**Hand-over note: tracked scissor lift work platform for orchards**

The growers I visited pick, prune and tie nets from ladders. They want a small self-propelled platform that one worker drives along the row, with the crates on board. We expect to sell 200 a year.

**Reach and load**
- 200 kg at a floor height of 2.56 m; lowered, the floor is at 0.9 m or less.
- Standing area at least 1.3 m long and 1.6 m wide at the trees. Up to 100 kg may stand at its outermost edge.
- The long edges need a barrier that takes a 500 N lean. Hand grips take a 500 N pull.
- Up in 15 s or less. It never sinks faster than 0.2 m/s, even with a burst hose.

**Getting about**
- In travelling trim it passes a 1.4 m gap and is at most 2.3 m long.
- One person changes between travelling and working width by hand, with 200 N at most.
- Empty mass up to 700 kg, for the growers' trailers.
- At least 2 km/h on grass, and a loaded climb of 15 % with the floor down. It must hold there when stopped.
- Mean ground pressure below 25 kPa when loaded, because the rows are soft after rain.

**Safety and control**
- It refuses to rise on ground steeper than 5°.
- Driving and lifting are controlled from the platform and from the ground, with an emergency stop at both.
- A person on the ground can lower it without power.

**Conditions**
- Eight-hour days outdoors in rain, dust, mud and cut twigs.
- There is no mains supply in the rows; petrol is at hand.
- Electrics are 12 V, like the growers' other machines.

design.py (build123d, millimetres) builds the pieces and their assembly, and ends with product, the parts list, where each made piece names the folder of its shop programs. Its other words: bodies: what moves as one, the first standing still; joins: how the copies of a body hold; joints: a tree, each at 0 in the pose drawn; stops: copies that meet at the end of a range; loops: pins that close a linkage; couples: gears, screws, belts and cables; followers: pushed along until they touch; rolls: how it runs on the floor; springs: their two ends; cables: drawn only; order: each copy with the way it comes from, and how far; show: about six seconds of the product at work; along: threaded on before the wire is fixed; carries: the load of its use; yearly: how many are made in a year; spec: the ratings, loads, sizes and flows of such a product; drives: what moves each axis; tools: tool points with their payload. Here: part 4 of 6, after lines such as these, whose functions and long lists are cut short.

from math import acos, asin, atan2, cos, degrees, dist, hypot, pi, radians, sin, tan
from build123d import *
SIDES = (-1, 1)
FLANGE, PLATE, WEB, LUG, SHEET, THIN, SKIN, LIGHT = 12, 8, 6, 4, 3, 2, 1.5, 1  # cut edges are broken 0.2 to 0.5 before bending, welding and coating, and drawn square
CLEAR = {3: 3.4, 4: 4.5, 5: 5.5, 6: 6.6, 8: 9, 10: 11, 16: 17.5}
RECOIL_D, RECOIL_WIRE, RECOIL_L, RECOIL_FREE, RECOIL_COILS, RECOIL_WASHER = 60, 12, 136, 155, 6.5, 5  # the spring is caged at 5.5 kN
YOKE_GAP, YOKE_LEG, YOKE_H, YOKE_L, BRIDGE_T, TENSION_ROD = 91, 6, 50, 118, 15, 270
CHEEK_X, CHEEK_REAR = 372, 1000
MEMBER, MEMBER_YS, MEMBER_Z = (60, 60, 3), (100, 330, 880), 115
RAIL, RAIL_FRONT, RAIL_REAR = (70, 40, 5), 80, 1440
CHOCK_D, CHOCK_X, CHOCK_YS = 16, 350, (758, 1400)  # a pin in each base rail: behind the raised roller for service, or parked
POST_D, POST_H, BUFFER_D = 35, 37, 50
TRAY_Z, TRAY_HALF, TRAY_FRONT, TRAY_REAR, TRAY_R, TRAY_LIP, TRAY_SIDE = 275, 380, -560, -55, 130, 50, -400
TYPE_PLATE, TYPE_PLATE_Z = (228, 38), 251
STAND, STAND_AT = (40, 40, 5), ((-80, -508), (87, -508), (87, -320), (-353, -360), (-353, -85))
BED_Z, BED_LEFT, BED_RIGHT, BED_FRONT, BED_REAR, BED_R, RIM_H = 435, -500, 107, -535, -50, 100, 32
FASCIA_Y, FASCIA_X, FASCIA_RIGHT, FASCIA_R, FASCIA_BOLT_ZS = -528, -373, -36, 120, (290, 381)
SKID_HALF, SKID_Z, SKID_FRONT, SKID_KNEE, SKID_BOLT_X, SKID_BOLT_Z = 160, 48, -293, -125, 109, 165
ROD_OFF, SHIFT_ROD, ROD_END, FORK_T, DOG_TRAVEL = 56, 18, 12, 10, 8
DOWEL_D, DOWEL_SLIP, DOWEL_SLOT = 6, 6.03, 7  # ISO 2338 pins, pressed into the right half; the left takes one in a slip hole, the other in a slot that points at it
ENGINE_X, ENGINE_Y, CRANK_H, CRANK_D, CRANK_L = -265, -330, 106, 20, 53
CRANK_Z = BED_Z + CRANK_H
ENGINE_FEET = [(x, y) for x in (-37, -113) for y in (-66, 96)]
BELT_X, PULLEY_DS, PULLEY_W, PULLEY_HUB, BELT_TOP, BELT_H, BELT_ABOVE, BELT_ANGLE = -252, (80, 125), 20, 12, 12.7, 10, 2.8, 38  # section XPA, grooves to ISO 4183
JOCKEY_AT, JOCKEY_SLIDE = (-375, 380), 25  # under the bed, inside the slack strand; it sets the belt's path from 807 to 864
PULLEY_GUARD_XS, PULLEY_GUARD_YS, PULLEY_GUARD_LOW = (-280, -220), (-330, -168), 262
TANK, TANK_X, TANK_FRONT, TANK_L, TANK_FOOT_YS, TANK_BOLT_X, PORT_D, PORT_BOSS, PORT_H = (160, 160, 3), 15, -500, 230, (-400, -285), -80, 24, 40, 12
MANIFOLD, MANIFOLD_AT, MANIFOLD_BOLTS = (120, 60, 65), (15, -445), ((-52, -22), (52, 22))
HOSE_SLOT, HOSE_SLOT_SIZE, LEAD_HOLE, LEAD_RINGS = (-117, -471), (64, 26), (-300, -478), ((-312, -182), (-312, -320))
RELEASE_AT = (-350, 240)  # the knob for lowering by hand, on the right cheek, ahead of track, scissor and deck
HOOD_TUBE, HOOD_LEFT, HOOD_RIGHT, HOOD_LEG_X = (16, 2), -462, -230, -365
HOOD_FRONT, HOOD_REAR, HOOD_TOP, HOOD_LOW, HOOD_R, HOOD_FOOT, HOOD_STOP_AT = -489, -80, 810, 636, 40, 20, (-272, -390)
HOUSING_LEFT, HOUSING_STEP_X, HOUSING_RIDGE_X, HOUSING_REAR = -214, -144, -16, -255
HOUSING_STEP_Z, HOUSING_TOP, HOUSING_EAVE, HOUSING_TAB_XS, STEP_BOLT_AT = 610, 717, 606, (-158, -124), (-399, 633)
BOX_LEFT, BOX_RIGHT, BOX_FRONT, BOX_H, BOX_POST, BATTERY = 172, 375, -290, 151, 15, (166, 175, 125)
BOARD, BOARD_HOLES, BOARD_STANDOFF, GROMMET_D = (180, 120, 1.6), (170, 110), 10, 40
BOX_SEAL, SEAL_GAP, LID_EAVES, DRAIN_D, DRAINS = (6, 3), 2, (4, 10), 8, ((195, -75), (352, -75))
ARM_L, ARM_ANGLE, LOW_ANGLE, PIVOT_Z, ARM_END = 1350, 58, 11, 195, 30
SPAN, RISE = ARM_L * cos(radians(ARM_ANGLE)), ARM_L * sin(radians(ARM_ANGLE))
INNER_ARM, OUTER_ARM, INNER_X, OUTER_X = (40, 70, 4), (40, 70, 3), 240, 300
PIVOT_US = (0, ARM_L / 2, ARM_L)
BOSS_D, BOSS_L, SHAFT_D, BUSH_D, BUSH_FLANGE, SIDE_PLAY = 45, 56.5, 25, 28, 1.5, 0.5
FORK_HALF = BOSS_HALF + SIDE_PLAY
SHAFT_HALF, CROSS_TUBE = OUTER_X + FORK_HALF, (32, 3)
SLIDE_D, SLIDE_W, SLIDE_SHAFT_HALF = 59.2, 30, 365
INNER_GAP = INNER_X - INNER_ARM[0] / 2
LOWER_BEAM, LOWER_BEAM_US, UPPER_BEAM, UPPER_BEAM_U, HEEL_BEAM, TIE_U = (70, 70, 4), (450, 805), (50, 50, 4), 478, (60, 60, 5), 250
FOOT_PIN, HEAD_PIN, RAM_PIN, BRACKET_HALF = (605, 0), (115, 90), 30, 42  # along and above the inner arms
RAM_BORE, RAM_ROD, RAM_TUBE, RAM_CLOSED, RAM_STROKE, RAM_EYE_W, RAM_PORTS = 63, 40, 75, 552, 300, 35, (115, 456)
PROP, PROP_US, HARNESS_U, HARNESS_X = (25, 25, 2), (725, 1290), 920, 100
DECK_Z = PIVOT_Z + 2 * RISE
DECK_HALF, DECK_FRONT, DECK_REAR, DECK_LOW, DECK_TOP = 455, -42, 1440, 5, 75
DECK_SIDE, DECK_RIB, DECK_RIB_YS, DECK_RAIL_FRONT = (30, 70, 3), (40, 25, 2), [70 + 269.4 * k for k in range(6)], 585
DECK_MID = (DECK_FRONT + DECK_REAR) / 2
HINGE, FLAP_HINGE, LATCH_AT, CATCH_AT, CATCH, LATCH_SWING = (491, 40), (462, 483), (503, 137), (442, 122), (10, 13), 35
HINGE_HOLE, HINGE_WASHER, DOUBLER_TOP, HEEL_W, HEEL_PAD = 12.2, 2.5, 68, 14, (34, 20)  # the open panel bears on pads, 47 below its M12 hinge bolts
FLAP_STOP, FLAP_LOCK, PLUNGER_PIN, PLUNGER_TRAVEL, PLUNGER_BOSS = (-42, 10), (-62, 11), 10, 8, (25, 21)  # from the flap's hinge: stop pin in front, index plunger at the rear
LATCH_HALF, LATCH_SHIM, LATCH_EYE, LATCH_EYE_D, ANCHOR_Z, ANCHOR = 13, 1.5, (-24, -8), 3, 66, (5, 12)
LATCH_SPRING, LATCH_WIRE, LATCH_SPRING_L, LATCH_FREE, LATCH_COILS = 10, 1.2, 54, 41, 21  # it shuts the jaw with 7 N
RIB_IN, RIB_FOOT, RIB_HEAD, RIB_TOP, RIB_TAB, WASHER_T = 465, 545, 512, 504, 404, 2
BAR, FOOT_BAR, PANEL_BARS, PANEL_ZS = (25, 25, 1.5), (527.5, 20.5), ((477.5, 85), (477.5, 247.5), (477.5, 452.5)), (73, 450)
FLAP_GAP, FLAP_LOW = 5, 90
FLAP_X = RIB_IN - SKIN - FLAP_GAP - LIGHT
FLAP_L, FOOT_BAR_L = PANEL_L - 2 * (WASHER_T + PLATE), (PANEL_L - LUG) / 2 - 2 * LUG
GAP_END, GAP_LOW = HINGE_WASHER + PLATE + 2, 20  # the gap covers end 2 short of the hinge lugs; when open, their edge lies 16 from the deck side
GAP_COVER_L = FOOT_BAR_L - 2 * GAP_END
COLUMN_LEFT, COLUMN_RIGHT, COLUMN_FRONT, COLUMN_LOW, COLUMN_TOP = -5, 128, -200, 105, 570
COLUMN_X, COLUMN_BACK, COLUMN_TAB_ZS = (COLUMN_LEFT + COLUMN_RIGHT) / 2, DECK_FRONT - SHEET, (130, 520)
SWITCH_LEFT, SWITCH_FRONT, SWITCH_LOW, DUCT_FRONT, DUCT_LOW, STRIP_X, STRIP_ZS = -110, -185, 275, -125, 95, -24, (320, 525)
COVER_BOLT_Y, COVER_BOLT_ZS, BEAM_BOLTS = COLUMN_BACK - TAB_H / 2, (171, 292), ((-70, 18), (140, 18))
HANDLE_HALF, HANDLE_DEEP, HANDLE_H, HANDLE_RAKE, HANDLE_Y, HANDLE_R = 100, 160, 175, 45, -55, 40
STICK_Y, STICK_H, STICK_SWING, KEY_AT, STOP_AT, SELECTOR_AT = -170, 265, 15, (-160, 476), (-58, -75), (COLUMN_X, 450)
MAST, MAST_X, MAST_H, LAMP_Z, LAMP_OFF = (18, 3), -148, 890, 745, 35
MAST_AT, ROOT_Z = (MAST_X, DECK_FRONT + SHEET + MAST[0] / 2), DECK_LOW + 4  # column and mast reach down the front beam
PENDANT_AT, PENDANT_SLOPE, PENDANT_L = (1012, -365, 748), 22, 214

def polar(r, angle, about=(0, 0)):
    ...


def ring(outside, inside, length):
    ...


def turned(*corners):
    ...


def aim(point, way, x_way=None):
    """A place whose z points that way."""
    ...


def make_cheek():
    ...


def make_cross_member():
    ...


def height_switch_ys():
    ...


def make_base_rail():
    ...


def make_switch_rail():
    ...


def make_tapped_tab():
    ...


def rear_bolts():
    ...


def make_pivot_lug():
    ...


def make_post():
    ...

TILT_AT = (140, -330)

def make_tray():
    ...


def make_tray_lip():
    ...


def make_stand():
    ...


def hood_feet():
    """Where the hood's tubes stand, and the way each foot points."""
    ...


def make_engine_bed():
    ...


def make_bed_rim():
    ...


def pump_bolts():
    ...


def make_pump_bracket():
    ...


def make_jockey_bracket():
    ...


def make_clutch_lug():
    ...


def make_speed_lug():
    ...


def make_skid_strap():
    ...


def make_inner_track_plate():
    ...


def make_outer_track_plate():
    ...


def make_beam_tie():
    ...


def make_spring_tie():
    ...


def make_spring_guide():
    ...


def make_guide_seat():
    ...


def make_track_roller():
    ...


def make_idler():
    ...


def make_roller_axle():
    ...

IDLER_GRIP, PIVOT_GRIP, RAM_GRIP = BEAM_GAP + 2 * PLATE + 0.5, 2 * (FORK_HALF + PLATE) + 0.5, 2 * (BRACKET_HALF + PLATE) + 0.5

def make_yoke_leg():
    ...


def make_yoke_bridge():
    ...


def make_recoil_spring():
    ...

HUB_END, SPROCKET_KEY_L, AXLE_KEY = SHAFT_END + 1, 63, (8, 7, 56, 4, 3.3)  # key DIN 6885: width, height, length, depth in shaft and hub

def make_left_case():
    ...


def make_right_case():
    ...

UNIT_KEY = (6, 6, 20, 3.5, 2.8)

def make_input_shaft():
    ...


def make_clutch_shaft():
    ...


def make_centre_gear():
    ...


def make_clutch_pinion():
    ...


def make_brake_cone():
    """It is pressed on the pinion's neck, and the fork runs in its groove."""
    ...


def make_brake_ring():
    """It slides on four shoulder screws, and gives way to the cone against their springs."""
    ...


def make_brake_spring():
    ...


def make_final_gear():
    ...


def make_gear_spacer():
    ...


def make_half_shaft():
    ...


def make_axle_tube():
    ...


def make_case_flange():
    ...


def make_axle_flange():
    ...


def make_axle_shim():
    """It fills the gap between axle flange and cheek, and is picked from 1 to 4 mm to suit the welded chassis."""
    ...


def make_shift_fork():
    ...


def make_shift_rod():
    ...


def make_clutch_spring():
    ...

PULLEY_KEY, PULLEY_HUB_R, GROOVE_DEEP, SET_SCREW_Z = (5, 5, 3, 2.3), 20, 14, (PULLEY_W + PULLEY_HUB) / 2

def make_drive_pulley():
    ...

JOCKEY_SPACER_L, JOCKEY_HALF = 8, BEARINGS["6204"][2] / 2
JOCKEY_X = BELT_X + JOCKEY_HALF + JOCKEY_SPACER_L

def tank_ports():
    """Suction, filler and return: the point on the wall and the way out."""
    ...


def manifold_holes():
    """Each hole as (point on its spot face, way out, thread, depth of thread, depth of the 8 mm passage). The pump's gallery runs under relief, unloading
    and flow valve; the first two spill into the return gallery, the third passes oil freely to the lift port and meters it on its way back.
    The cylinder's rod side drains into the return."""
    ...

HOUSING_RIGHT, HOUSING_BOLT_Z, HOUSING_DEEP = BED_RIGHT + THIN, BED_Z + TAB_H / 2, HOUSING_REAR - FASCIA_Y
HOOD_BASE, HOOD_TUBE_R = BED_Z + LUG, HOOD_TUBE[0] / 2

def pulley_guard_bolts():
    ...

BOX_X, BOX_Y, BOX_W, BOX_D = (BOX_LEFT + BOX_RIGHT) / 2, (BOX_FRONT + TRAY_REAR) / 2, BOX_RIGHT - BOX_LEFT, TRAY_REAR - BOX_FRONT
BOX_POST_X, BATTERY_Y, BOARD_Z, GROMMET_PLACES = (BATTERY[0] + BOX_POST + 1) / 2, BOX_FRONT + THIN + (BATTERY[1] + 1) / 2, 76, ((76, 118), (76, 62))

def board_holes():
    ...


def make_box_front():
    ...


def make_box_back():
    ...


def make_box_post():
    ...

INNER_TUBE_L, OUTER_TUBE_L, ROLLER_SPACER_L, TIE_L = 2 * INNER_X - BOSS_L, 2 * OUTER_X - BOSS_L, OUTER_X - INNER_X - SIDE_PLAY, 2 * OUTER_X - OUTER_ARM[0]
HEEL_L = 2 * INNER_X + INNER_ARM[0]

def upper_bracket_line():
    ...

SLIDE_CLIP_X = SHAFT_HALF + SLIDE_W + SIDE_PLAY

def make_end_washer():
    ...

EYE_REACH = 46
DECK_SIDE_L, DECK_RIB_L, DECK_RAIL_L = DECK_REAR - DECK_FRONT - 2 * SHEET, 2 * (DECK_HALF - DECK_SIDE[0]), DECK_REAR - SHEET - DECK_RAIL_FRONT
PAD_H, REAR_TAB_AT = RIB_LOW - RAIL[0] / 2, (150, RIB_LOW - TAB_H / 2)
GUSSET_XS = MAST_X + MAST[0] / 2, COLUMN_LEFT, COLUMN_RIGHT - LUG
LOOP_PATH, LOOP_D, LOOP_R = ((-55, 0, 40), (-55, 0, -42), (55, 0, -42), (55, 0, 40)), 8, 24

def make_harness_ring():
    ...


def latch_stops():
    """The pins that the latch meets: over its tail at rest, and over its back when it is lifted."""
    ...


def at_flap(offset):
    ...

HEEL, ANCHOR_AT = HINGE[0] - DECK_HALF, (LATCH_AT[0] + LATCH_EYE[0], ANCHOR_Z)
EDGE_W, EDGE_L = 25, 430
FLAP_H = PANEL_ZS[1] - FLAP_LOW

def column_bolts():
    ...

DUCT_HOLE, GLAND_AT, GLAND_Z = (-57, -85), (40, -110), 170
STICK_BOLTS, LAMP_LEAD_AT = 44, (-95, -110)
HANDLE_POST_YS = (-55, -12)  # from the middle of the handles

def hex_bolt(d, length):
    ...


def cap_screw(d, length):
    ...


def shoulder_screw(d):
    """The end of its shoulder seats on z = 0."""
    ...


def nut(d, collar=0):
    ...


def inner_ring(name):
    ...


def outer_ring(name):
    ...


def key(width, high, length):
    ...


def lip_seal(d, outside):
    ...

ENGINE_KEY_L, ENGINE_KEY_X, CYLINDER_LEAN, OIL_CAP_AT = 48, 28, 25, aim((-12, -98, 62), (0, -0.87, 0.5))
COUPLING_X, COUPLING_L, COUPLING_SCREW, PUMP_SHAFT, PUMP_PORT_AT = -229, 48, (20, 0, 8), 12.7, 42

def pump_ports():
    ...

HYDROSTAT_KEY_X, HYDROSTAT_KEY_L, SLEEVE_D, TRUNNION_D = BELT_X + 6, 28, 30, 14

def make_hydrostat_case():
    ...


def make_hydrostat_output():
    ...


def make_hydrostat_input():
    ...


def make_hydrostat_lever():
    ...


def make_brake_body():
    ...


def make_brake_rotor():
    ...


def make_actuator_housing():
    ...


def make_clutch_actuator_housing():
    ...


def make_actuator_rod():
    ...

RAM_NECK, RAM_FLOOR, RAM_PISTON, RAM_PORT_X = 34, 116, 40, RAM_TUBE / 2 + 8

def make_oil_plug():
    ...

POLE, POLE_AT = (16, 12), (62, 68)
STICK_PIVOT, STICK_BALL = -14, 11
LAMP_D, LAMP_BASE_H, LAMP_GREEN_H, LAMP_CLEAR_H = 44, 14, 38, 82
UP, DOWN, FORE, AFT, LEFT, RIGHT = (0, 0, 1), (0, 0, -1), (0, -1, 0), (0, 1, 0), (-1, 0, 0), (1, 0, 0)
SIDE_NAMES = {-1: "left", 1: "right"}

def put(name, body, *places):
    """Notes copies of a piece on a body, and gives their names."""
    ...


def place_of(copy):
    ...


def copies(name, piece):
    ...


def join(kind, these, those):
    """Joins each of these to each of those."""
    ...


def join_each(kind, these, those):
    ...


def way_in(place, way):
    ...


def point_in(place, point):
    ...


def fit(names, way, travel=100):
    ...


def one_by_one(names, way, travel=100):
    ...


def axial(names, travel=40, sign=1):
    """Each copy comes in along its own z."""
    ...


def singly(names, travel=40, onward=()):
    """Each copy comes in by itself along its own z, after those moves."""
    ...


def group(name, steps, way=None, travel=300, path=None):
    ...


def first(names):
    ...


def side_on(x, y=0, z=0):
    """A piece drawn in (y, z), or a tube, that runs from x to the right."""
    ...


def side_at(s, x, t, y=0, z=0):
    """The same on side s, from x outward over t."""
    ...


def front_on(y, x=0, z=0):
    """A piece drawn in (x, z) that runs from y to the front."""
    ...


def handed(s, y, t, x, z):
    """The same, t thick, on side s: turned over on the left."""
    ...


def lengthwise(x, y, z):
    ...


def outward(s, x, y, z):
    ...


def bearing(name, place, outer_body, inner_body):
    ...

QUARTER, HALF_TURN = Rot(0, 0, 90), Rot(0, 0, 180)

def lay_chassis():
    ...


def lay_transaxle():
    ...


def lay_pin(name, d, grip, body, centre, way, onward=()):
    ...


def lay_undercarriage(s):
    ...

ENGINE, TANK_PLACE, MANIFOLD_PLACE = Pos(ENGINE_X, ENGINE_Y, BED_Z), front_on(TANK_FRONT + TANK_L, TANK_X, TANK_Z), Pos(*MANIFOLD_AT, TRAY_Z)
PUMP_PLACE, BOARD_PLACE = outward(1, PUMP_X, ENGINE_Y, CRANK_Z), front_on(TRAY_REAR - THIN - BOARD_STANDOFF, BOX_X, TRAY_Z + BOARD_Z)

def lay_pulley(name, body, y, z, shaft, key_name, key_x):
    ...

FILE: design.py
def lay_power():
    body = "frame"
    block = put("Manifold", body, MANIFOLD_PLACE)
    holes = [MANIFOLD_PLACE * aim(point, way) for point, way, *_ in manifold_holes()]
    screwed = put("Hose nipple", body, *holes[:4]) + [put(name, body, place)[0] for name, place in zip(("Relief valve", "Flow valve", "Unloading valve"), (holes[4], holes[6], holes[5]))]
    steps = group("manifold", first(block) + [step for name in screwed for step in axial([name], 35)], path=[(0, 0, 3), (420, 0, 0)])
    steps += axial(put("Cap screw M6x12", body, *[MANIFOLD_PLACE * aim((x, y, -SHEET), DOWN) for x, y in MANIFOLD_BOLTS]), 20)
    steps += axial(put("Tilt switch", body, Pos(*TILT_AT, TRAY_Z)), 20)

    engine = [put(name, body, ENGINE)[0] for name in ("Engine block", "Engine cowl", "Recoil starter", "Air cleaner", "Fuel tank", "Oil cap")] + put("Crankshaft", "crankshaft", outward(1, ENGINE_X, ENGINE_Y, CRANK_Z))
    shaft_key, wheel, screw = lay_pulley("Engine pulley", "crankshaft", ENGINE_Y, CRANK_Z, engine[-1:], "Engine key", ENGINE_X + ENGINE_KEY_X)
    steps += group("engine", first(engine) + axial(shaft_key, 15) + fit(wheel, RIGHT, 60) + axial(screw, 15), UP, 400)
    steps += singly(put("Bolt M8x25", body, *[ENGINE * Pos(x, y, 15) for x, y in ENGINE_FEET]), 27) + axial(put("Bed grommet", body, Pos(*LEAD_HOLE, BED_Z - PLATE)) + put("Slot grommet", body, Pos(*HOSE_SLOT, BED_Z - PLATE)), 20)

    at = outward(1, BELT_X, *JOCKEY_AT)
    wheel, axle, spacer = put("Jockey pulley", "jockey", at), put("Jockey axle", body, at), put("Jockey spacer", body, at * Pos(0, 0, JOCKEY_HALF))
    outer, inner = bearing("6204", at * Pos(0, 0, -JOCKEY_HALF), "jockey", body)
    join("press", wheel, outer), join("press", axle, inner)
    back = outward(1, JOCKEY_X + PLATE, *JOCKEY_AT)
    jockey = group("jockey", first(wheel) + fit(outer + inner, RIGHT, 30) + fit(axle, LEFT, 40) + fit(spacer, RIGHT, 20), path=[(-5, 0, 0), (0, -60, 0), (0, 0, -45), (0, -200, 0)])
    jockey += axial(put("Jockey washer", body, back), 10) + singly(put("Bolt M10x25", body, back * Pos(0, 0, 2)), 30, [(0, -70, 0), (0, 0, -40), (0, -200, 0)])
    # The endless belt goes in over the free end of the crankshaft and down through the bed, with the jockey slack. To change it, the pump is drawn back 30, which parts the coupling
    steps = jockey + steps + [{"put": put("V-belt", body, side_on(BELT_X)), "in_place": "wound"}]
    guard, cheek = put("Pulley guard", body, Pos()), put("Guard cheek", body, side_on(PULLEY_GUARD_XS[0]))
    join("weld", guard, cheek)
    steps += group("pulley guard", first(guard) + fit(cheek, LEFT), AFT, 300) + axial(put("Bolt M8x12", body, *[lengthwise(x, PULLEY_GUARD_YS[1], z) for x, z in pulley_guard_bolts()]), 20)

    pump = put("Pump body", body, PUMP_PLACE) + put("Pump shaft", "crankshaft", PUMP_PLACE)
    nipples = put("Hose elbow", body, PUMP_PLACE * aim(*pump_ports()[0], AFT)) + put("Hose nipple", body, PUMP_PLACE * aim(*pump_ports()[1]))
    coupling = put("Coupling", "crankshaft", outward(1, COUPLING_X, ENGINE_Y, CRANK_Z))
    steps += group("pump", first(pump) + axial(nipples, 20) + fit(coupling, LEFT, 30), path=[(70, 0, 0), (0, 0, 200)]) + axial(put("Cap screw M8x20", body, *[PUMP_PLACE * Pos(x, y, 10) for x, y in pump_bolts()]), 80)
    steps += axial(put("Set screw", "crankshaft", place_of(coupling[0]) * aim(COUPLING_SCREW, RIGHT)), 15)

    shell = put("Tank shell", body, TANK_PLACE)
    ends = put("Tank end", body, TANK_PLACE * Pos(0, 0, -SHEET), TANK_PLACE * Pos(0, 0, TANK_L))
    feet = put("Tank foot", body, *[Pos(TANK_BOLT_X, y, BED_Z) for y in TANK_FOOT_YS])
    ports = put("Tank port", body, *[TANK_PLACE * aim(*port, spigot) for port, spigot in zip(tank_ports(), (DOWN, LEFT, LEFT))])
    screwed = [put(name, body, place_of(port) * Pos(0, 0, PORT_H))[0] for name, port in zip(("Strainer", "Filler cap", "Return filter"), ports)]
    join("weld", shell, ends + feet + ports)
    steps += group("oil tank", first(shell) + axial(ports) + fit(ends[:1], AFT) + fit(ends[1:], FORE) + fit(feet, DOWN) + axial(screwed, 130), UP)
    steps += axial(put("Cap screw M8x16", body, *[Pos(TANK_BOLT_X, y, BED_Z + PLATE) for y in TANK_FOOT_YS]), 20)

    board = put("Controller board", body, BOARD_PLACE)
    spacers = put("Standoff", body, *[BOARD_PLACE * Pos(x, y, -BOARD_STANDOFF) for x, y in board_holes()])
    screws = put("Cap screw M3x6", body, *[BOARD_PLACE * Pos(x, y, BOARD[2]) for x, y in board_holes()])
    steps += fit(put("Grommet", body, *[side_on(BOX_LEFT, BOX_Y + y, TRAY_Z + z) for y, z in GROMMET_PLACES]), LEFT, 20)
    steps += group("controller", first(board) + fit(spacers, AFT, 20) + axial(screws, 15), UP, 200) + axial(put("Cap screw M3x6", body, *[BOARD_PLACE * aim((x, y, -BOARD_STANDOFF - THIN), DOWN) for x, y in board_holes()]), 15)
    battery = put("Battery", body, Pos(BOX_X, BATTERY_Y, TRAY_Z))
    covers = [put(name, body, place_of(battery[0]) * Pos(s * POLE_AT[0], POLE_AT[1], BATTERY[2]))[0] for name, s in zip(("Battery fuse", "Pole boot"), SIDES)]
    join("clamp", covers[:1], battery), join("press", covers[1:], battery)
    steps += fit(battery, UP, 200) + fit(covers, UP, 50)
    under_lid = Pos(BOX_X, BOX_Y, TRAY_Z + BOX_H)
    lid, pad = put("Box lid", body, under_lid), put("Battery pad", body, under_lid * aim((0, 0, 0), DOWN, RIGHT)) + put("Lid seal", body, under_lid * Pos(0, 0, -BOX_SEAL[1]))
    tread = put("Lid tread", body, Pos(BOX_X, BOX_Y, TRAY_Z + BOX_H + THIN))
    join("weld", lid, tread), join("glue", lid, pad)
    steps += group("box lid", first(lid) + fit(tread, UP) + fit(pad, DOWN), UP, 100) + axial(put("Cap screw M6x12", body, *[Pos(BOX_X + s * BOX_POST_X, BOX_Y, TRAY_Z + BOX_H + 2 * THIN) for s in SIDES]), 20)
    release = outward(1, CHEEK_X + WEB, *RELEASE_AT)
    steps += axial(put("Release knob", body, release)) + axial(put("Release nut", body, release * aim((0, 0, -WEB), DOWN)), 30)
    steps += axial(put("Height switch", body, *[Pos(CHEEK_X - RAIL[1] / 2, y, PIVOT_Z + RAIL[0] / 2) for y in height_switch_ys()]), 20)
    return steps + axial(put("Rest buffer", body, *[Pos(s * OUTER_X, MEMBER_YS[1], MEMBER_Z + MEMBER[1] / 2 + POST_H) for s in SIDES]), 30)


def lay_device(name, body, place, wall):
    """A 22 mm control device and its nut."""
    return axial(put(name, body, place), 50) + axial(put("Device nut", body, place * aim((0, 0, -wall), DOWN)), 45)


def lay_covers():
    body = "frame"
    plate_, wings = put("Skid plate", body, side_on(0)), put("Skid wing", body, *[side_at(s, SKID_HALF - 2 * SHEET, SHEET) for s in SIDES])
    join("weld", plate_, wings)
    steps = group("skid", first(plate_) + fit(wings, UP), DOWN, 150)
    steps += axial(put("Bolt M8x12", body, *[front_on(SKID_FRONT - SHEET, s * SKID_BOLT_X, SKID_BOLT_Z) for s in SIDES]), 20) + axial(put("Bolt M10x20", body, *[aim((s * SKID_BOLT_X, MEMBER_YS[0], SKID_Z - SHEET), DOWN) for s in SIDES]), 25)
    label = put("Type plate", body, front_on(TRAY_FRONT, 0, TYPE_PLATE_Z))
    join("glue", label, ["Tray lip-1"])
    steps += fit(label, FORE, 20) + fit(put("Fascia", body, Pos()), (-0.707, -0.707, 0), 60)
    steps += axial(put("Bolt M5x10", body, *[front_on(FASCIA_Y - THIN, STAND_AT[0][0], z) for z in FASCIA_BOLT_ZS], *[outward(-1, THIN - FASCIA_X, y, FASCIA_BOLT_ZS[0]) for _, y in STAND_AT[3:]]), 12)

    sheets = put("Housing roof", body, front_on(HOUSING_REAR)) + put("Pump cover", body, front_on(HOUSING_REAR))
    gables = put("Housing front", body, front_on(FASCIA_Y)) + put("Housing back", body, front_on(HOUSING_REAR + THIN))
    join("weld", sheets, gables), join("weld", sheets[:1], sheets[1:])
    head = outward(-1, -HOUSING_STEP_X, *STEP_BOLT_AT)
    stud = axial(put("Bolt M5x10", body, head), 15) + axial(put("Lock nut M5", body, head * aim((0, 0, -THIN), DOWN)), 15)
    steps += group("housing", first(sheets[:1]) + fit(sheets[1:], LEFT) + fit(gables[:1], FORE) + fit(gables[1:], AFT) + stud, UP, 450)
    steps += axial(put("Bolt M8x12", body, *[front_on(FASCIA_Y - THIN, x, HOUSING_BOLT_Z) for x in HOUSING_TAB_XS]), 20) + axial(put("Bolt M5x10", body, outward(1, HOUSING_RIGHT, STAND_AT[2][1], FASCIA_BOLT_ZS[1]), front_on(FASCIA_Y - THIN, STAND_AT[1][0], FASCIA_BOLT_ZS[0])), 15)

    hoops = put("Left hood hoop", body, Pos()) + put("Right hood hoop", body, Pos())
    leg, bar = put("Hood leg", body, Pos(HOOD_LEG_X, HOOD_FRONT, HOOD_BASE)), put("Hood bar", body, side_on(HOOD_LEFT + HOOD_TUBE_R, HOOD_REAR, HOOD_TOP - 60))
    feet = put("Hood foot", body, *[Pos(x, y, BED_Z) * Rot(0, 0, 90 * s) for x, y, s in hood_feet()])
    guard, sheet = put("Belt guard", body, front_on(HOOD_FRONT + THIN / 2)), put("Hood", body, Pos())
    flank = put("Side guard", body, side_on(HOOD_RIGHT + HOOD_TUBE_R))
    join("weld", hoops[:1], hoops[1:] + leg), join("weld", hoops, bar + guard + sheet), join("weld", hoops[1:], flank), join_each("weld", feet, [hoops[1], leg[0], hoops[1], hoops[0]])
    frame = first(hoops[:1]) + fit(hoops[1:], RIGHT) + fit(leg, DOWN) + fit(bar, AFT) + fit(guard, FORE) + fit(feet, DOWN) + fit(sheet, UP, 400) + fit(flank, RIGHT)
    steps += group("hood", frame + lay_device("Stop button", body, Pos(*HOOD_STOP_AT, HOOD_TOP + HOOD_TUBE_R + THIN), THIN), UP, 450)
    return steps + axial(put("Cap screw M8x12", body, *[Pos(x, y + s * HOOD_FOOT, HOOD_BASE) for x, y, s in hood_feet()]), 20)


# Each scissor frame in its own terms: x across, y along the arms from their lower pivot, z above them.
FRAMES = {"lower outer": Pos(0, 0, PIVOT_Z) * Rot(ARM_ANGLE, 0, 0), "lower inner": Pos(0, SPAN, PIVOT_Z) * HALF_TURN * Rot(ARM_ANGLE, 0, 0),
          "upper outer": Pos(0, 0, PIVOT_Z + RISE) * Rot(ARM_ANGLE, 0, 0), "upper inner": Pos(0, SPAN, PIVOT_Z + RISE) * HALF_TURN * Rot(ARM_ANGLE, 0, 0)}
RAM_FOOT, RAM_HEAD = Vector(point_in(FRAMES["lower inner"], (0, *FOOT_PIN))), Vector(point_in(FRAMES["upper inner"], (0, *HEAD_PIN)))
RAM, RAM_OUT = aim(RAM_FOOT, RAM_HEAD - RAM_FOOT, RIGHT), (RAM_HEAD - RAM_FOOT).length - RAM_CLOSED


def ram_length(angle):
    along, above = FOOT_PIN[0] - HEAD_PIN[0], HEAD_PIN[1] - FOOT_PIN[1]
    rise = ARM_L * sin(radians(angle))
    return hypot(rise * sin(radians(angle)) - along, rise * cos(radians(angle)) + above)


def lay_frame(body, tube_us, extras):
    """Two arms with their bosses and bushes, the cross tubes between them, and what else is welded in."""
    at, inner = FRAMES[body], "inner" in body
    x, above = INNER_X if inner else OUTER_X, way_in(at, UP)
    arms = put("Inner arm" if inner else "Outer arm", body, *[at * lengthwise(s * x, -ARM_END, 0) for s in SIDES])
    bosses = [put("Boss", body, *[at * outward(s, x, u, 0) for u in PIVOT_US]) for s in SIDES]
    tubes = put("Inner cross tube" if inner else "Outer cross tube", body, *[at * side_on(BOSS_L / 2 - x, u) for u in tube_us]) if tube_us else []
    ends = [(boss, t) for side in bosses for boss, u in zip(side, PIVOT_US) for t in ((1,) if u in tube_us else SIDES)]
    bushes = put("Flanged bush", body, *[place_of(boss) * aim((0, 0, t * BOSS_L / 2), (0, 0, t)) for boss, t in ends])
    join_each("press", bushes, [boss for boss, _ in ends])
    for one_arm, side in zip(arms, bosses):
        join("weld", [one_arm], side), join_each("weld", tubes, [side[PIVOT_US.index(u)] for u in tube_us])
    between, later = extras(at, arms, tubes)
    steps = first(arms[:1]) + axial(bosses[0], 70) + (fit(tubes, above) if tubes else []) + between + fit(arms[1:], way_in(at, RIGHT)) + axial(bosses[1], 70) + later
    return steps + axial(bushes, 30)


def lay_brackets(name, body, at, pin):
    brackets = put(name, body, *[at * side_at(s, BRACKET_HALF, PLATE) for s in SIDES])
    spacers = put("Ram spacer", body, *[at * aim((s * BRACKET_HALF, *pin), (-s, 0, 0)) for s in SIDES])
    join_each("weld", brackets, spacers)
    return brackets, spacers


LOOP_X = -70
RING_X, RING_EYE, RING_LEAN, EYE_X, EYE_LEAN = 110, 22, -70, 132, -45  # the harness runs right of the ram


def harness_guides():
    """In the inner frames' terms: the rings on the lower crossing tube and under the upper beam, and the eye on the rear stage tube."""
    crossing = Pos(-RING_X, ARM_L / 2, 0) * Rot(RING_LEAN, 0, 0) * Pos(0, 0, -CROSS_TUBE[0] / 2)
    return crossing, Pos(-RING_X, UPPER_BEAM_U, -UPPER_BEAM[1] / 2), side_on(-EYE_X, *polar(EYE_REACH, EYE_LEAN)) * Rot(0, 0, EYE_LEAN)


def lower_outer_parts(at, arms, tubes):
    tie = put("Arm tie", "lower outer", at * side_on(-TIE_L / 2, TIE_U))
    loop = put("Hose loop", "lower outer", at * Pos(LOOP_X, TIE_U + (UPPER_BEAM[0] + LOOP_D) / 2, -30))
    join("weld", tie, arms + loop)
    return fit(tie, way_in(at, UP)) + fit(loop, way_in(at, AFT)), []


def lower_inner_parts(at, arms, tubes):
    body, across = "lower inner", way_in(at, RIGHT)
    beams = put("Lower beam", body, *[at * side_on(-INNER_GAP, u) for u in LOWER_BEAM_US])
    brackets, spacers = lay_brackets("Lower bracket", body, at, FOOT_PIN)
    web = put("Lower web", body, at * side_on(0))
    guide = put("Harness ring", body, at * harness_guides()[0])
    join("weld", beams, arms + brackets), join("weld", brackets, web + tubes[1:2]), join("weld", guide, tubes[1:2])
    steps = fit(beams, way_in(at, UP))
    for k in (0, 1):
        steps += group(f"lower bracket {k + 1}", first([brackets[k]]) + axial([spacers[k]]), across, 320)
    return steps + fit(web, way_in(at, DOWN)), axial(guide, 30, -1)


def upper_inner_parts(at, arms, tubes):
    body, above = "upper inner", way_in(at, UP)
    beam, heel = put("Upper beam", body, at * side_on(-INNER_GAP, UPPER_BEAM_U)), put("Heel beam", body, at * side_on(-HEEL_L / 2, 0, (INNER_ARM[1] + HEEL_BEAM[1]) / 2))
    brackets, spacers = lay_brackets("Upper bracket", body, at, HEAD_PIN)
    a, b = (Vector(0, *point) for point in upper_bracket_line())
    web = put("Upper web", body, at * aim(a, Vector(RIGHT).cross(b - a), b - a))
    studs = put("Post", body, *[at * aim((INNER_GAP, u, 0), LEFT) for u in PROP_US])
    clip = put("Harness bracket", body, at * aim((-HARNESS_X, HARNESS_U, 0), AFT, LEFT))
    guide, eye = put("Harness ring", body, at * harness_guides()[1]), put("Harness eye", body, at * harness_guides()[2])
    join("weld", beam + heel, arms + brackets), join("weld", web, brackets), join("weld", studs, arms[1:]), join("weld", clip, arms[:1]), join("weld", guide, beam), join("weld", eye, tubes[:1])
    later = fit(heel, above) + fit(studs + clip, above) + axial(guide, 30, -1) + fit(eye, way_in(place_of(eye[0]), RIGHT), 40)
    for k in (0, 1):
        later += group(f"upper bracket {k + 1}", first([brackets[k]]) + axial([spacers[k]]), above, 200)
    return fit(beam, above), later + fit(web, above) + axial(put("Harness grommet", body, place_of(clip[0]), place_of(eye[0])), 20)


def lay_rollers(body, y, z, spaced):
    """The shaft and two rollers at a frame's sliding end."""
    level = body.split()[0]
    steps = fit(put("Roller shaft", body, side_on(0, y, z)), RIGHT, 750)
    for s in SIDES:
        own, at = f"{level} {SIDE_NAMES[s]} roller", outward(s, SHAFT_HALF, y, z)
        if spaced:
            steps += axial(put("Roller spacer", body, outward(s, INNER_X + FORK_HALF, y, z)), 110)
        roller, bush = put("Slide roller", own, at), put("Roller bush", own, at * Pos(0, 0, (SLIDE_W - 25) / 2))
        join("press", roller, bush)
        steps += group(own, first(roller) + axial(bush), (s, 0, 0), 50) + axial(put("Circlip 25", body, outward(s, SLIDE_CLIP_X, y, z)), 15)
    return steps


def lay_shaft(body, y, z):
    shaft = put("Pivot shaft", body, side_on(-SHAFT_HALF, y, z))
    washers = put("End washer", body, *[outward(s, SHAFT_HALF, y, z) for s in SIDES])
    return fit(shaft, RIGHT, 700) + axial(washers) + axial(put("Bolt M10x20", body, *[outward(s, SHAFT_HALF + LUG, y, z) for s in SIDES]))


def lay_scissor():
    steps = group("lower outer", lay_frame("lower outer", (), lower_outer_parts), (0, 0.28, 0.96), 300)
    for s in SIDES:
        steps += lay_pin("Pivot pin", SHAFT_D, PIVOT_GRIP, "frame", (s * OUTER_X, 0, PIVOT_Z), (-s, 0, 0))
    steps += group("lower inner", lay_frame("lower inner", PIVOT_US, lower_inner_parts) + lay_rollers("lower inner", SPAN, PIVOT_Z, True), AFT, 1500) + lay_shaft("lower inner", SPAN / 2, PIVOT_Z + RISE / 2)
    steps += fit(put("Rear member", "frame", front_on(RAIL_REAR + PLATE)), AFT, 30) + axial(put("Cap screw M8x16", "frame", *[lengthwise(x, RAIL_REAR + PLATE, z) for x, z in rear_bolts()]), 25)
    chocks = put("Chock pin", "frame", *[Pos(s * CHOCK_X, CHOCK_YS[1], PIVOT_Z + RAIL[0] / 2) * HALF_TURN for s in SIDES])
    join_each("snap", chocks, ["Base rail-1", "Switch rail-1"])
    steps += fit(chocks, UP)
    ram = put("Ram barrel", "barrel", RAM) + put("Ram rod", "rod", RAM * Pos(0, 0, RAM_OUT))
    fittings = put("Holding valve", "barrel", RAM * aim((-RAM_PORT_X, 0, RAM_PORTS[0]), LEFT, DOWN)) + put("Hose elbow", "barrel", RAM * aim((0, RAM_PORT_X, RAM_PORTS[1]), AFT, (-1, 0, -1)))
    steps += group("ram", first(ram) + axial(fittings, 20), way_in(FRAMES["lower inner"], UP), 300) + lay_pin("Ram pin", RAM_PIN, RAM_GRIP, "lower inner", RAM_FOOT, LEFT)

    at = FRAMES["upper inner"]
    frame = lay_frame("upper inner", PIVOT_US[:2], upper_inner_parts)
    prop = put("Service prop", "upper inner", at * lengthwise(INNER_GAP - POST_H - PROP[0] / 2, PROP_US[0] - 20, 0))
    bolts = put("Bolt M10x45", "upper inner", *[at * aim((INNER_GAP - POST_H - PROP[0], u, 0), LEFT) for u in PROP_US])
    sleeves = put("Prop sleeve", "upper inner", *[at * aim((INNER_GAP - POST_H, u, 0), LEFT) for u in PROP_US])
    join("weld", prop, sleeves)
    steps += group("upper inner", frame + group("service prop", first(prop) + axial(sleeves), way_in(at, UP), 100) + axial(bolts, 50), way_in(at, UP), 400) + lay_shaft("upper inner", SPAN, PIVOT_Z + RISE) + lay_pin("Ram pin", RAM_PIN, RAM_GRIP, "upper inner", RAM_HEAD, LEFT)
    frame = lay_frame("upper outer", PIVOT_US[2:], lambda *_: ([], [])) + lay_rollers("upper outer", SPAN, DECK_Z, False)
    return steps + group("upper outer", frame, way_in(FRAMES["upper outer"], AFT), 1000) + lay_shaft("lower inner", 0, PIVOT_Z + RISE) + lay_shaft("upper inner", SPAN / 2, PIVOT_Z + 1.5 * RISE)


DECK = Pos(0, 0, DECK_Z)
RIB_YS = DECK_FRONT + LUG, DECK_MID + LUG / 2, DECK_REAR  # rear faces of a side panel's ribs
DOUBLER_FACES = (RIB_YS[0], 1), (RIB_YS[1] - LUG, -1), (RIB_YS[1], 1), (RIB_YS[2] - LUG, -1)  # the face of the rib, and the way it looks
HINGE_FACES = [(y + t * LUG, t) for y, t in DOUBLER_FACES]
COLUMN_FACE = COLUMN_TOP + WEB
HANDLE_Z = COLUMN_FACE + POST_H


def lay_column_shell(beam):
    """The column is welded to the front beam; its back stays open for the cover."""
    body = "deck"
    front, side = put("Column front", body, DECK), put("Column side", body, DECK * side_on(COLUMN_LEFT))
    tabs = put("Deck tab", body, *[DECK * front_on(COLUMN_BACK, x, z) for x, z in column_bolts()])
    box, floor, duct = (put(name, body, DECK * Pos(0, 0, z)) for name, z in (("Switch box", SWITCH_LOW), ("Switch floor", SWITCH_LOW - THIN), ("Cable duct", DUCT_LOW)))
    shelf = put("Gland plate", body, DECK * Pos(0, 0, GLAND_Z))
    top = put("Column top", body, DECK * Pos(0, 0, COLUMN_TOP))
    posts = put("Handle post", body, *[DECK * Pos(COLUMN_X, HANDLE_Y + y, COLUMN_FACE) for y in HANDLE_POST_YS])
    join("weld", side, front + tabs[:2] + box + floor + duct + top), join("weld", front, tabs[2:] + top), join("weld", floor, box + duct), join("weld", top, box + posts), join("weld", shelf + beam, front + side)
    steps = first(front) + fit(tabs[2:], AFT) + group("column side", first(side) + fit(tabs[:2], RIGHT), LEFT) + one_by_one(floor + box + duct, LEFT) + fit(shelf, DOWN, 200) + fit(top, UP) + fit(posts, UP)
    return group("column", steps, FORE, 300)


def lay_deck():
    body = "deck"
    ribs = put("Deck rib", body, *[DECK * side_on(-DECK_RIB_L / 2, y, DECK_TOP - DECK_RIB[1] / 2) for y in DECK_RIB_YS])
    sides = put("Deck side", body, *[DECK * lengthwise(s * (DECK_HALF - DECK_SIDE[0] / 2), DECK_FRONT + SHEET, DECK_TOP - DECK_SIDE[1] / 2) for s in SIDES])
    beam = put("Front beam", body, DECK * front_on(DECK_FRONT + SHEET))
    lugs = put("Deck lug", body, *[DECK * side_at(s, x, PLATE) for s in SIDES for x in (INNER_X - FORK_HALF - PLATE, INNER_X + FORK_HALF)])
    tabs = put("Deck tab", body, *[DECK * front_on(DECK_REAR - SHEET, s * REAR_TAB_AT[0], REAR_TAB_AT[1]) * QUARTER for s in SIDES])
    floor = put("Deck floor", body, DECK * Pos(0, DECK_MID, DECK_TOP))
    gussets, loop = put("Deck gusset", body, *[DECK * side_on(x) for x in GUSSET_XS]), put("Harness loop", body, DECK * Pos(0, DECK_FRONT + SHEET + LOOP_D / 2))
    catches = put("Catch pin", body, *[DECK * front_on(DECK_FRONT + SHEET, s * CATCH_AT[0], CATCH_AT[1]) for s in SIDES])
    mast, bracket = put("Mast", body, DECK * Pos(*MAST_AT, ROOT_Z)), put("Lamp bracket", body, DECK * Pos(*MAST_AT, LAMP_Z - SHEET))
    join("weld", sides, ribs + beam + floor), join("weld", lugs + gussets, beam + ribs[:1]), join("weld", tabs, ribs[-1:]), join("weld", floor, ribs + beam + gussets)
    join("weld", beam, loop + catches + mast), join("weld", mast, bracket + gussets[:1])
    steps = first(ribs) + fit(sides, UP) + fit(beam, FORE) + fit(lugs + gussets + tabs + loop, DOWN, 150) + fit(catches, FORE)
    for s in SIDES:
        pads = put("Rail pad", body, *[DECK * Pos(s * (CHEEK_X - RAIL[1] / 2), y, RAIL[0] / 2) for y in DECK_RIB_YS[2:]])
        rail = put("Deck rail", body, DECK * aim((s * CHEEK_X, DECK_RAIL_FRONT, 0), AFT, (0, 0, -s)))
        lug_places = [DECK * handed(s, y + t * (HINGE_WASHER + PLATE / 2) + PLATE / 2, PLATE, *HINGE) for y, t in HINGE_FACES]
        hinges = put("Hinge lug", body, *lug_places[1:3]) + put("Tapped lug", body, *lug_places[::3])
        below = lambda y: DECK * aim((s * (DECK_HALF - DECK_SIDE[0] / 2), y, DECK_LOW), DOWN, RIGHT)
        peg = put("Rope peg", body, below(DECK_REAR - 45)) + put("Heel pad", body, *[below(DECK_MID + k * (DECK_REAR - DECK_FRONT - HEEL_PAD[0]) / 2) for k in (-1, 0, 1)])
        join_each("weld", pads, ribs[2:]), join("weld", pads, rail), join("weld", hinges + peg, [sides[s > 0]])
        steps += fit(pads, DOWN) + fit(rail, DOWN) + fit(hinges, (s, 0, 0)) + fit(peg, DOWN)
    steps += fit(floor, UP) + fit(mast, UP) + fit(bracket, UP, 200) + lay_column_shell(beam)
    heads = [DECK * front_on(DECK_FRONT, x, z) for x, z in BEAM_BOLTS]
    steps += axial(put("Bolt M8x16", body, *heads), 25) + axial(put("Lock nut M8", body, *[head * aim((0, 0, -SHEET), DOWN) for head in heads]), 20)
    steps = group("deck", steps, path=[(0, -790, 0), (0, 0, 300)])
    for s in SIDES:
        steps += lay_pin("Pivot pin", SHAFT_D, PIVOT_GRIP, body, (s * INNER_X, 0, DECK_Z), (s, 0, 0), [(0, 0, -80), (0, -400, 0)])
    return steps + fit(put("Rear beam", body, DECK * front_on(DECK_REAR)), AFT, 30) + axial(put("Bolt M8x12", body, *[DECK * lengthwise(s * REAR_TAB_AT[0], DECK_REAR, REAR_TAB_AT[1]) for s in SIDES]), 20)


def lay_flap_pivot(panel, head, lug_t):
    """An M10 bolt through rib and lug, with a nylon washer between them."""
    washer = put("Nylon washer", panel, head * Pos(0, 0, -LUG - WASHER_T))
    return washer, put("Bolt M10x30" if lug_t > LUG else "Bolt M10x25", panel, head), put("Lock nut M10", panel, head * aim((0, 0, -LUG - WASHER_T - lug_t), DOWN))


def lay_flap(s, at):
    """A flap is hooked on the stop pin with its front lug, and its rear end is then swung in."""
    side = SIDE_NAMES[s]
    panel, flap = f"{side} panel", f"{side} flap"
    sheet = put("Flap sheet", flap, at * aim((FLAP_X, DECK_MID, FLAP_LOW + FLAP_H / 2), RIGHT, UP))
    x, start = FLAP_X - BAR[0] / 2, DECK_MID - FLAP_L / 2
    bars = put("Flap bar", flap, *[at * lengthwise(x, start, z) for z in (PANEL_ZS[1] - BAR[0] / 2, FLAP_LOW + BAR[0] / 2)])  # the second is the top rail of the raised flap
    ribs = put("Flap rib", flap, *[at * Pos(x, DECK_MID + k * (FLAP_L - BAR[0]) / 2, FLAP_LOW + BAR[0]) for k in (-s, 0, s)])
    front, middle, rear = (put(name, flap, DECK * handed(s, y, t, *FLAP_HINGE)) for name, y, t in (("Flap lug", start, PLATE), ("Middle lug", RIB_YS[1] + WASHER_T + LUG, LUG), ("Flap lock lug", start + FLAP_L + PLATE, PLATE)))
    join("weld", bars, ribs + sheet), join("weld", ribs, sheet), join("weld", bars[:1], front + middle + rear), join_each("weld", front + rear, ribs[::2])
    steps = first(bars[:1]) + fit(ribs, DOWN) + fit(bars[1:], DOWN) + fit(front, FORE) + fit(rear, AFT) + fit(middle, UP) + fit(sheet, (s, 0, 0))
    pin = point_in(DECK, (s * at_flap(FLAP_STOP)[0], start - PLATE / 2, 0))
    steps = [{"group": flap, "steps": steps}, {"put": [f"@{flap}"], "turn": {"at": pin, "axis": [0, 0, s], "angle": 4}, "path": [[-0.7 * s, 10, 0], [-150 * s, 0, 0]]}]
    x, z = s * FLAP_HINGE[0], FLAP_HINGE[1]
    heads = (DECK * front_on(DECK_FRONT, x, z), PLATE), (DECK * front_on(RIB_YS[1] - LUG, x, z), LUG), (DECK * lengthwise(x, DECK_REAR, z), PLATE)
    washers, bolts, nuts = (sum(kind, []) for kind in zip(*[lay_flap_pivot(panel, *head) for head in heads]))
    x, z = at_flap(FLAP_LOCK)
    seat = DECK * lengthwise(s * x, DECK_REAR + PLUNGER_BOSS[1], z)
    plunger = put("Plunger body", panel, seat) + put("Plunger pin", f"{side} plunger", seat)
    SETTINGS[side] |= {"lug": front[0], "lock lug": rear[0], "flap sheet": sheet[0], "plunger": plunger[1]}
    return steps + fit(washers, UP, 50) + axial(bolts) + axial(nuts, 20) + fit(plunger, AFT, 40)


LATCH_Y = DECK_FRONT - LATCH_SHIM - WASHER_T - (LUG + SIDE_PLAY) / 2


def lay_latch(s):
    """It turns freely on a shoulder screw, between nylon washers, and its spring pulls it shut."""
    side = SIDE_NAMES[s]
    panel, seat = f"{side} panel", DECK * front_on(DECK_FRONT, s * LATCH_AT[0], LATCH_AT[1])
    shim, washers = put("Latch shim", panel, seat), put("Nylon washer", panel, seat * Pos(0, 0, LATCH_SHIM), seat * Pos(0, 0, LATCH_SHIM + WASHER_T + LUG + SIDE_PLAY))
    hook = put("Latch", f"{side} latch", DECK * handed(s, LATCH_Y + LUG / 2, LUG, *LATCH_AT))
    screw, lock = put("Latch screw", panel, seat), put("Lock nut M8", panel, seat * aim((0, 0, -LUG), DOWN))
    anchor = put("Spring anchor", panel, DECK * front_on(RIB_YS[0], s * ANCHOR_AT[0], ANCHOR_AT[1]))
    spring = put("Latch spring", panel, DECK * Pos(s * ANCHOR_AT[0], LATCH_Y, LATCH_AT[1] - LATCH_HALF - LATCH_WIRE / 2 - LATCH_SPRING_L))
    join("press", anchor, [SETTINGS[side]["rib"]])
    SETTINGS[side] |= {"hook": hook[0], "spring": spring[0]}
    return one_by_one(shim + washers[:1] + hook + washers[1:] + screw + anchor + spring, FORE, 30) + axial(lock, 20)


def lay_side(s):
    side, out, inward = SIDE_NAMES[s], (s, 0, 0), (-s, 0, 0)
    panel = f"{side} panel"
    at = DECK if s > 0 else DECK * Pos(0, 2 * DECK_MID) * HALF_TURN  # bars and sheets of the left side are those of the right, turned round
    front, middle, rear = (put(name, panel, DECK * handed(s, y, LUG, 0, 0)) for name, y in zip(("End rib", "Middle rib", "Rear rib"), RIB_YS))
    doublers = put("Rib doubler", panel, *[DECK * handed(s, y + LUG * (t > 0), LUG, 0, 0) for y, t in DOUBLER_FACES])
    bars = put("Panel bar", panel, *[at * lengthwise(x, RIB_YS[0], z) for x, z in PANEL_BARS])
    foot_bars = put("Foot bar", panel, *[DECK * lengthwise(s * FOOT_BAR[0], y, FOOT_BAR[1]) for y, t in HINGE_FACES if t > 0])
    sheet = put("Panel sheet", panel, at * aim((RIB_IN - SKIN, DECK_MID, sum(PANEL_ZS) / 2), RIGHT, UP))
    covers = put("Gap cover", panel, *[DECK * handed(s, y + GAP_END + GAP_COVER_L, GAP_COVER_L, 0, 0) for y, t in HINGE_FACES if t > 0])
    foot, head = Vector(RIB_FOOT, 0, HINGE[1] - HEEL), Vector(RIB_HEAD, 0, RIB_TOP)
    edge = (head - foot).normalized()
    edges = put("Rib edge", panel, *[at * aim(foot + edge * 45 + (0, y, 0), Vector(AFT).cross(edge), AFT) for y in (DECK_FRONT, DECK_MID - EDGE_W / 2, DECK_REAR - EDGE_W)[::s]])
    pads = put("Flap bumper", panel, *[at * aim((RIB_IN - SKIN, DECK_MID + t * 500, FLAP_LOW + 15), RIGHT) for t in SIDES])
    stops = put("Catch pin", panel, *[DECK * front_on(RIB_YS[0], s * x, z) for x, z in latch_stops()])
    (x, z), (lock_x, lock_z) = at_flap(FLAP_STOP), at_flap(FLAP_LOCK)
    flap_stop, boss = put("Catch pin", panel, DECK * lengthwise(s * x, DECK_FRONT, z)), put("Plunger boss", panel, DECK * lengthwise(s * lock_x, DECK_REAR, lock_z))
    ribs = front + middle + rear
    join("weld", bars + sheet, ribs), join("weld", sheet, bars), join_each("weld", edges, ribs), join_each("weld", doublers, front + middle + middle + rear)
    join("weld", foot_bars[:1], doublers[:2]), join("weld", foot_bars[1:], doublers[2:]), join("weld", stops + flap_stop, front), join("weld", boss, rear), join("glue", pads, sheet)
    join("weld", covers, bars[:1]), join_each("weld", covers, foot_bars)
    SETTINGS[side] = {"catch": f"Catch pin-{1 + (s > 0)}", "rest": stops[0], "stop": stops[1], "flap stop": flap_stop[0], "rib": front[0], "bumper": pads[0], "pad": f"Heel pad-{1 + 3 * (s > 0)}"}
    steps = first(middle) + fit(bars, AFT, 800) + fit(front, FORE) + fit(rear, AFT) + fit(doublers, DOWN) + fit(foot_bars, DOWN) + fit(sheet, inward) + fit(covers, inward) + fit(edges, out)
    steps += fit(stops + flap_stop, FORE) + fit(boss, AFT) + fit(pads, inward)
    steps = group(panel, steps + lay_flap(s, at), out, 250)

    x, z = s * HINGE[0], HINGE[1]
    end_grip, middle_grip = 2 * LUG + HINGE_WASHER + PLATE, 3 * LUG + 2 * (HINGE_WASHER + PLATE)
    heads = ("Hinge bolt", DECK * front_on(DECK_FRONT, x, z), end_grip), ("Hinge bolt", DECK * lengthwise(x, DECK_REAR, z), end_grip), ("Middle hinge bolt", DECK * front_on(DECK_MID - middle_grip / 2, x, z), middle_grip)
    washers = put("Hinge washer", "deck", *[DECK * aim((x, y, z), (0, t, 0)) for y, t in HINGE_FACES])
    bolts, nuts = [put(name, "deck", head)[0] for name, head, _ in heads], put("Lock nut M12", "deck", *[head * aim((0, 0, -grip), DOWN) for _, head, grip in heads])
    away = [(0, 0, 12), (s * 200, 0, 0)]  # out between foot bar and panel bar
    return steps + fit(washers, DOWN, 60) + singly(bolts, 60, away) + singly(nuts, 30, away) + lay_latch(s)


SETTINGS = {}
STICK = DECK * Pos(COLUMN_X, STICK_Y, COLUMN_TOP)
PENDANT = Pos(PENDANT_AT) * Rot(0, -PENDANT_SLOPE, 0) * Rot(35, 0, 0)
LAMP = DECK * Pos(MAST_AT[0] - LAMP_OFF, MAST_AT[1], LAMP_Z)

def lay_column():
    body = "deck"
    gland = DECK * aim((*GLAND_AT, GLAND_Z), DOWN)
    sleeve = put("Lead bush", body, DECK * Pos(*LAMP_LEAD_AT, COLUMN_FACE))
    join("press", sleeve, ["Column top-1"])
    steps = axial(put("Grommet", body, DECK * Pos(*DUCT_HOLE, SWITCH_LOW - THIN)) + sleeve, 20)
    steps += axial(put("Cable gland", body, gland)) + axial(put("Gland nut", body, gland * aim((0, 0, -THIN), DOWN)), 15)
    stick = put("Joystick base", body, STICK) + put("Joystick lever", "joystick", STICK * Pos(0, 0, STICK_PIVOT))
    knob = put("Joystick knob", "joystick", STICK * Pos(0, 0, STICK_H - 50))
    steps += [{"put": stick, "path": [[0, 0, -290], [0, 400, 0]]}] + axial(put("Cap screw M4x12", body, *[STICK * Pos(s * STICK_BOLTS / 2, 0, WEB) for s in SIDES]), 15) + fit(knob, UP, 30)
    steps += fit(put("Terminal strip", body, DECK * aim((STRIP_X, SWITCH_FRONT + THIN, 0), AFT, LEFT)), AFT, 200) + axial(put("Cap screw M4x10", body, *[DECK * front_on(SWITCH_FRONT, STRIP_X, z) for z in STRIP_ZS]), 15)
    steps += lay_device("Stop button", body, DECK * Pos(*STOP_AT, COLUMN_FACE), WEB) + lay_device("Key switch", body, DECK * outward(1, COLUMN_RIGHT, *KEY_AT), THIN)
    back, tabs = put("Column back", body, DECK * front_on(DECK_FRONT)), put("Deck tab", body, *[DECK * side_on(SWITCH_LEFT + THIN, COVER_BOLT_Y, z) for z in COVER_BOLT_ZS])
    join("weld", back, tabs)
    cover = first(back) + fit(tabs, FORE) + lay_device("Lift switch", body, DECK * lengthwise(SELECTOR_AT[0], DECK_FRONT, SELECTOR_AT[1]), SHEET)
    steps += group("column cover", cover, AFT)
    steps += axial(put("Bolt M8x12", body, *[DECK * lengthwise(x, DECK_FRONT, z) for x, z in column_bolts()], *[DECK * outward(-1, -SWITCH_LEFT, COVER_BOLT_Y, z) for z in COVER_BOLT_ZS]), 20)
    at = DECK * Pos(COLUMN_X, HANDLE_Y, HANDLE_Z)
    base = put("Handle plate", body, at)
    holds = [put(name, body, at * Pos(0, 0, LUG + HOOD_TUBE_R))[0] for name in ("Left handhold", "Right handhold")]
    join("weld", base, holds), join("weld", holds[:1], holds[1:])
    steps += group("handholds", first(base) + one_by_one(holds, UP), UP) + axial(put("Bolt M10x20", body, *[at * Pos(0, y, LUG) for y in HANDLE_POST_YS]), 30)
    lamp = put("Lamp base", body, LAMP) + put("Green lens", body, LAMP * Pos(0, 0, LAMP_BASE_H)) + put("Clear lens", body, LAMP * Pos(0, 0, LAMP_BASE_H + LAMP_GREEN_H))
    plug = put("Tube plug", body, DECK * Pos(*MAST_AT, ROOT_Z + MAST_H))
    join("press", plug, ["Mast-1"])
    steps += axial(plug) + fit(lamp, UP, 30) + axial(put("Lamp nut", body, LAMP * aim((0, 0, -SHEET), DOWN)), 15)
    return steps + fit([put(name, "pendant", PENDANT)[0] for name in ("Pendant case", "Pendant buttons", "Pendant sleeve")], RIGHT)


# Screws without a lock nut take medium thread locker.
ORDER = lay_chassis() + lay_transaxle() + lay_undercarriage(-1) + lay_undercarriage(1) + lay_power() + lay_scissor() + lay_deck() + lay_side(-1) + lay_side(1) + lay_column() + lay_covers()

if __name__ == "__main__":
    assembly = Compound(children=[
        *copies("Cross member", make_cross_member()),  # Cross member
        *copies("Cheek", make_cheek()),  # Cheek
        *copies("Base rail", make_base_rail()),  # Base rail
        *copies("Tapped tab", make_tapped_tab()),  # Tapped tab
        *copies("Pivot lug", make_pivot_lug()),  # Pivot lug
        *copies("Post", make_post()),  # Post
        *copies("Clutch lug", make_clutch_lug()),  # Clutch lug
        *copies("Inner track plate", make_inner_track_plate()),  # Inner track plate
        *copies("Beam tie", make_beam_tie()),  # Beam tie
        *copies("Spring tie", make_spring_tie()),  # Spring tie
        *copies("Spring guide", make_spring_guide()),  # Spring guide
        *copies("Outer track plate", make_outer_track_plate()),  # Outer track plate
        *copies("Guide seat", make_guide_seat()),  # Guide seat
        *copies("Switch rail", make_switch_rail()),  # Switch rail
        *copies("Tray", make_tray()),  # Tray
        *copies("Tray lip", make_tray_lip()),  # Tray lip
        *copies("Skid strap", make_skid_strap()),  # Skid strap
        *copies("Stand", make_stand()),  # Stand
        *copies("Box post", make_box_post()),  # Box post
        *copies("Box front", make_box_front()),  # Box front
        *copies("Box back", make_box_back()),  # Box back
        *copies("Engine bed", make_engine_bed()),  # Engine bed
        *copies("Bed rim", make_bed_rim()),  # Bed rim
        *copies("Pump bracket", make_pump_bracket()),  # Pump bracket
        *copies("Jockey bracket", make_jockey_bracket()),  # Jockey bracket
        *copies("Speed lug", make_speed_lug()),  # Speed lug
        *copies("Harness ring", make_harness_ring()),  # Harness ring
        *copies("Left case", make_left_case()),  # Left case
        *copies("Outer ring 6205", outer_ring("6205")),  # Outer ring 6205
        *copies("Inner ring 6205", inner_ring("6205")),  # Inner ring 6205
        *copies("Outer ring 6004", outer_ring("6004")),  # Outer ring 6004
        *copies("Inner ring 6004", inner_ring("6004")),  # Inner ring 6004
        *copies("Axle seal", lip_seal(30, 47)),  # Axle seal
        *copies("Input seal", lip_seal(20, 35)),  # Input seal
        *copies("Rod seal", lip_seal(SHIFT_ROD, SHIFT_ROD + 10)),  # Rod seal
        *copies("Brake ring", make_brake_ring()),  # Brake ring
        *copies("Ring screw", shoulder_screw(8)),  # Ring screw
        *copies("Brake spring", make_brake_spring()),  # Brake spring
        *copies("Cap screw M8x16", cap_screw(8, 16)),  # Cap screw M8x16
        *copies("Clutch spring", make_clutch_spring()),  # Clutch spring
        *copies("Clutch pinion", make_clutch_pinion()),  # Clutch pinion
        *copies("Brake cone", make_brake_cone()),  # Brake cone
        *copies("Shift fork", make_shift_fork()),  # Shift fork
        *copies("Shift rod", make_shift_rod()),  # Shift rod
        *copies("Cap screw M10x25", cap_screw(10, 25)),  # Cap screw M10x25
        *copies("Half shaft", make_half_shaft()),  # Half shaft
        *copies("Gear spacer", make_gear_spacer()),  # Gear spacer
        *copies("Final gear", make_final_gear()),  # Final gear
        *copies("Axle key", key(*AXLE_KEY[:3])),  # Axle key
        *copies("End washer", make_end_washer()),  # End washer
        *copies("Bolt M10x20", hex_bolt(10, 20)),  # Bolt M10x20
        *copies("Right case", make_right_case()),  # Right case
        *copies("Clutch shaft", make_clutch_shaft()),  # Clutch shaft
        *copies("Centre gear", make_centre_gear()),  # Centre gear
        *copies("Input shaft", make_input_shaft()),  # Input shaft
        *copies("Input key", key(*UNIT_KEY[:3])),  # Input key
        *copies("Dowel", turned((0, 0), (DOWEL_D / 2, 0, 0.6), (DOWEL_D / 2, 20, 0.6), (0, 20))),  # Dowel
        *copies("Cap screw M8x25", cap_screw(8, 25)),  # Cap screw M8x25
        *copies("Vent plug", make_oil_plug()),  # Vent plug
        *copies("Oil plug", make_oil_plug()),  # Oil plug
        *copies("Brake body", make_brake_body()),  # Brake body
        *copies("Brake rotor", make_brake_rotor()),  # Brake rotor
        *copies("Cap screw M6x50", cap_screw(6, 50)),  # Cap screw M6x50
        *copies("Axle tube", make_axle_tube()),  # Axle tube
        *copies("Case flange", make_case_flange()),  # Case flange
        *copies("Axle flange", make_axle_flange()),  # Axle flange
        *copies("Axle shim", make_axle_shim()),  # Axle shim
        *copies("Cap screw M8x20", cap_screw(8, 20)),  # Cap screw M8x20
        *copies("Hydrostat case", make_hydrostat_case()),  # Hydrostat case
        *copies("Hydrostat output", make_hydrostat_output()),  # Hydrostat output
        *copies("Hydrostat input", make_hydrostat_input()),  # Hydrostat input
        *copies("Hydrostat lever", make_hydrostat_lever()),  # Hydrostat lever
        *copies("Pulley key", key(*PULLEY_KEY[:2], HYDROSTAT_KEY_L)),  # Pulley key
        *copies("Drive pulley", make_drive_pulley()),  # Drive pulley
        *copies("Set screw", turned((0, 0), (3, 0), (3, -8, 0.6), (0, -8))),  # Set screw
        *copies("Clutch actuator housing", make_clutch_actuator_housing()),  # Clutch actuator housing
        *copies("Clutch actuator rod", make_actuator_rod()),  # Clutch actuator rod
        *copies("Actuator housing", make_actuator_housing()),  # Actuator housing
        *copies("Actuator rod", make_actuator_rod()),  # Actuator rod
        *copies("Cap screw M6x30", cap_screw(6, 30)),  # Cap screw M6x30
        *copies("Lock nut M6", nut(6, 1.8)),  # Lock nut M6
        *copies("Track roller", make_track_roller()),  # Track roller
        *copies("Outer ring 6204", outer_ring("6204")),  # Outer ring 6204
        *copies("Inner ring 6204", inner_ring("6204")),  # Inner ring 6204
        *copies("Roller axle", make_roller_axle()),  # Roller axle
        *copies("Bolt M10x140", hex_bolt(10, 140)),  # Bolt M10x140
        *copies("Lock nut M10", nut(10, 3)),  # Lock nut M10
        *copies("Yoke leg", make_yoke_leg()),  # Yoke leg
        *copies("Yoke bridge", make_yoke_bridge()),  # Yoke bridge
        *copies("Tension rod", turned((0, 0), (8, 0), (8, -TENSION_ROD, 0.6), (0, -TENSION_ROD))),  # Tension rod
        *copies("Nut M16", nut(16)),  # Nut M16
        *copies("Spring seat", ring(56, CLEAR[16], RECOIL_WASHER)),  # Spring seat
        *copies("Recoil spring", make_recoil_spring()),  # Recoil spring
        *copies("Idler", make_idler()),  # Idler
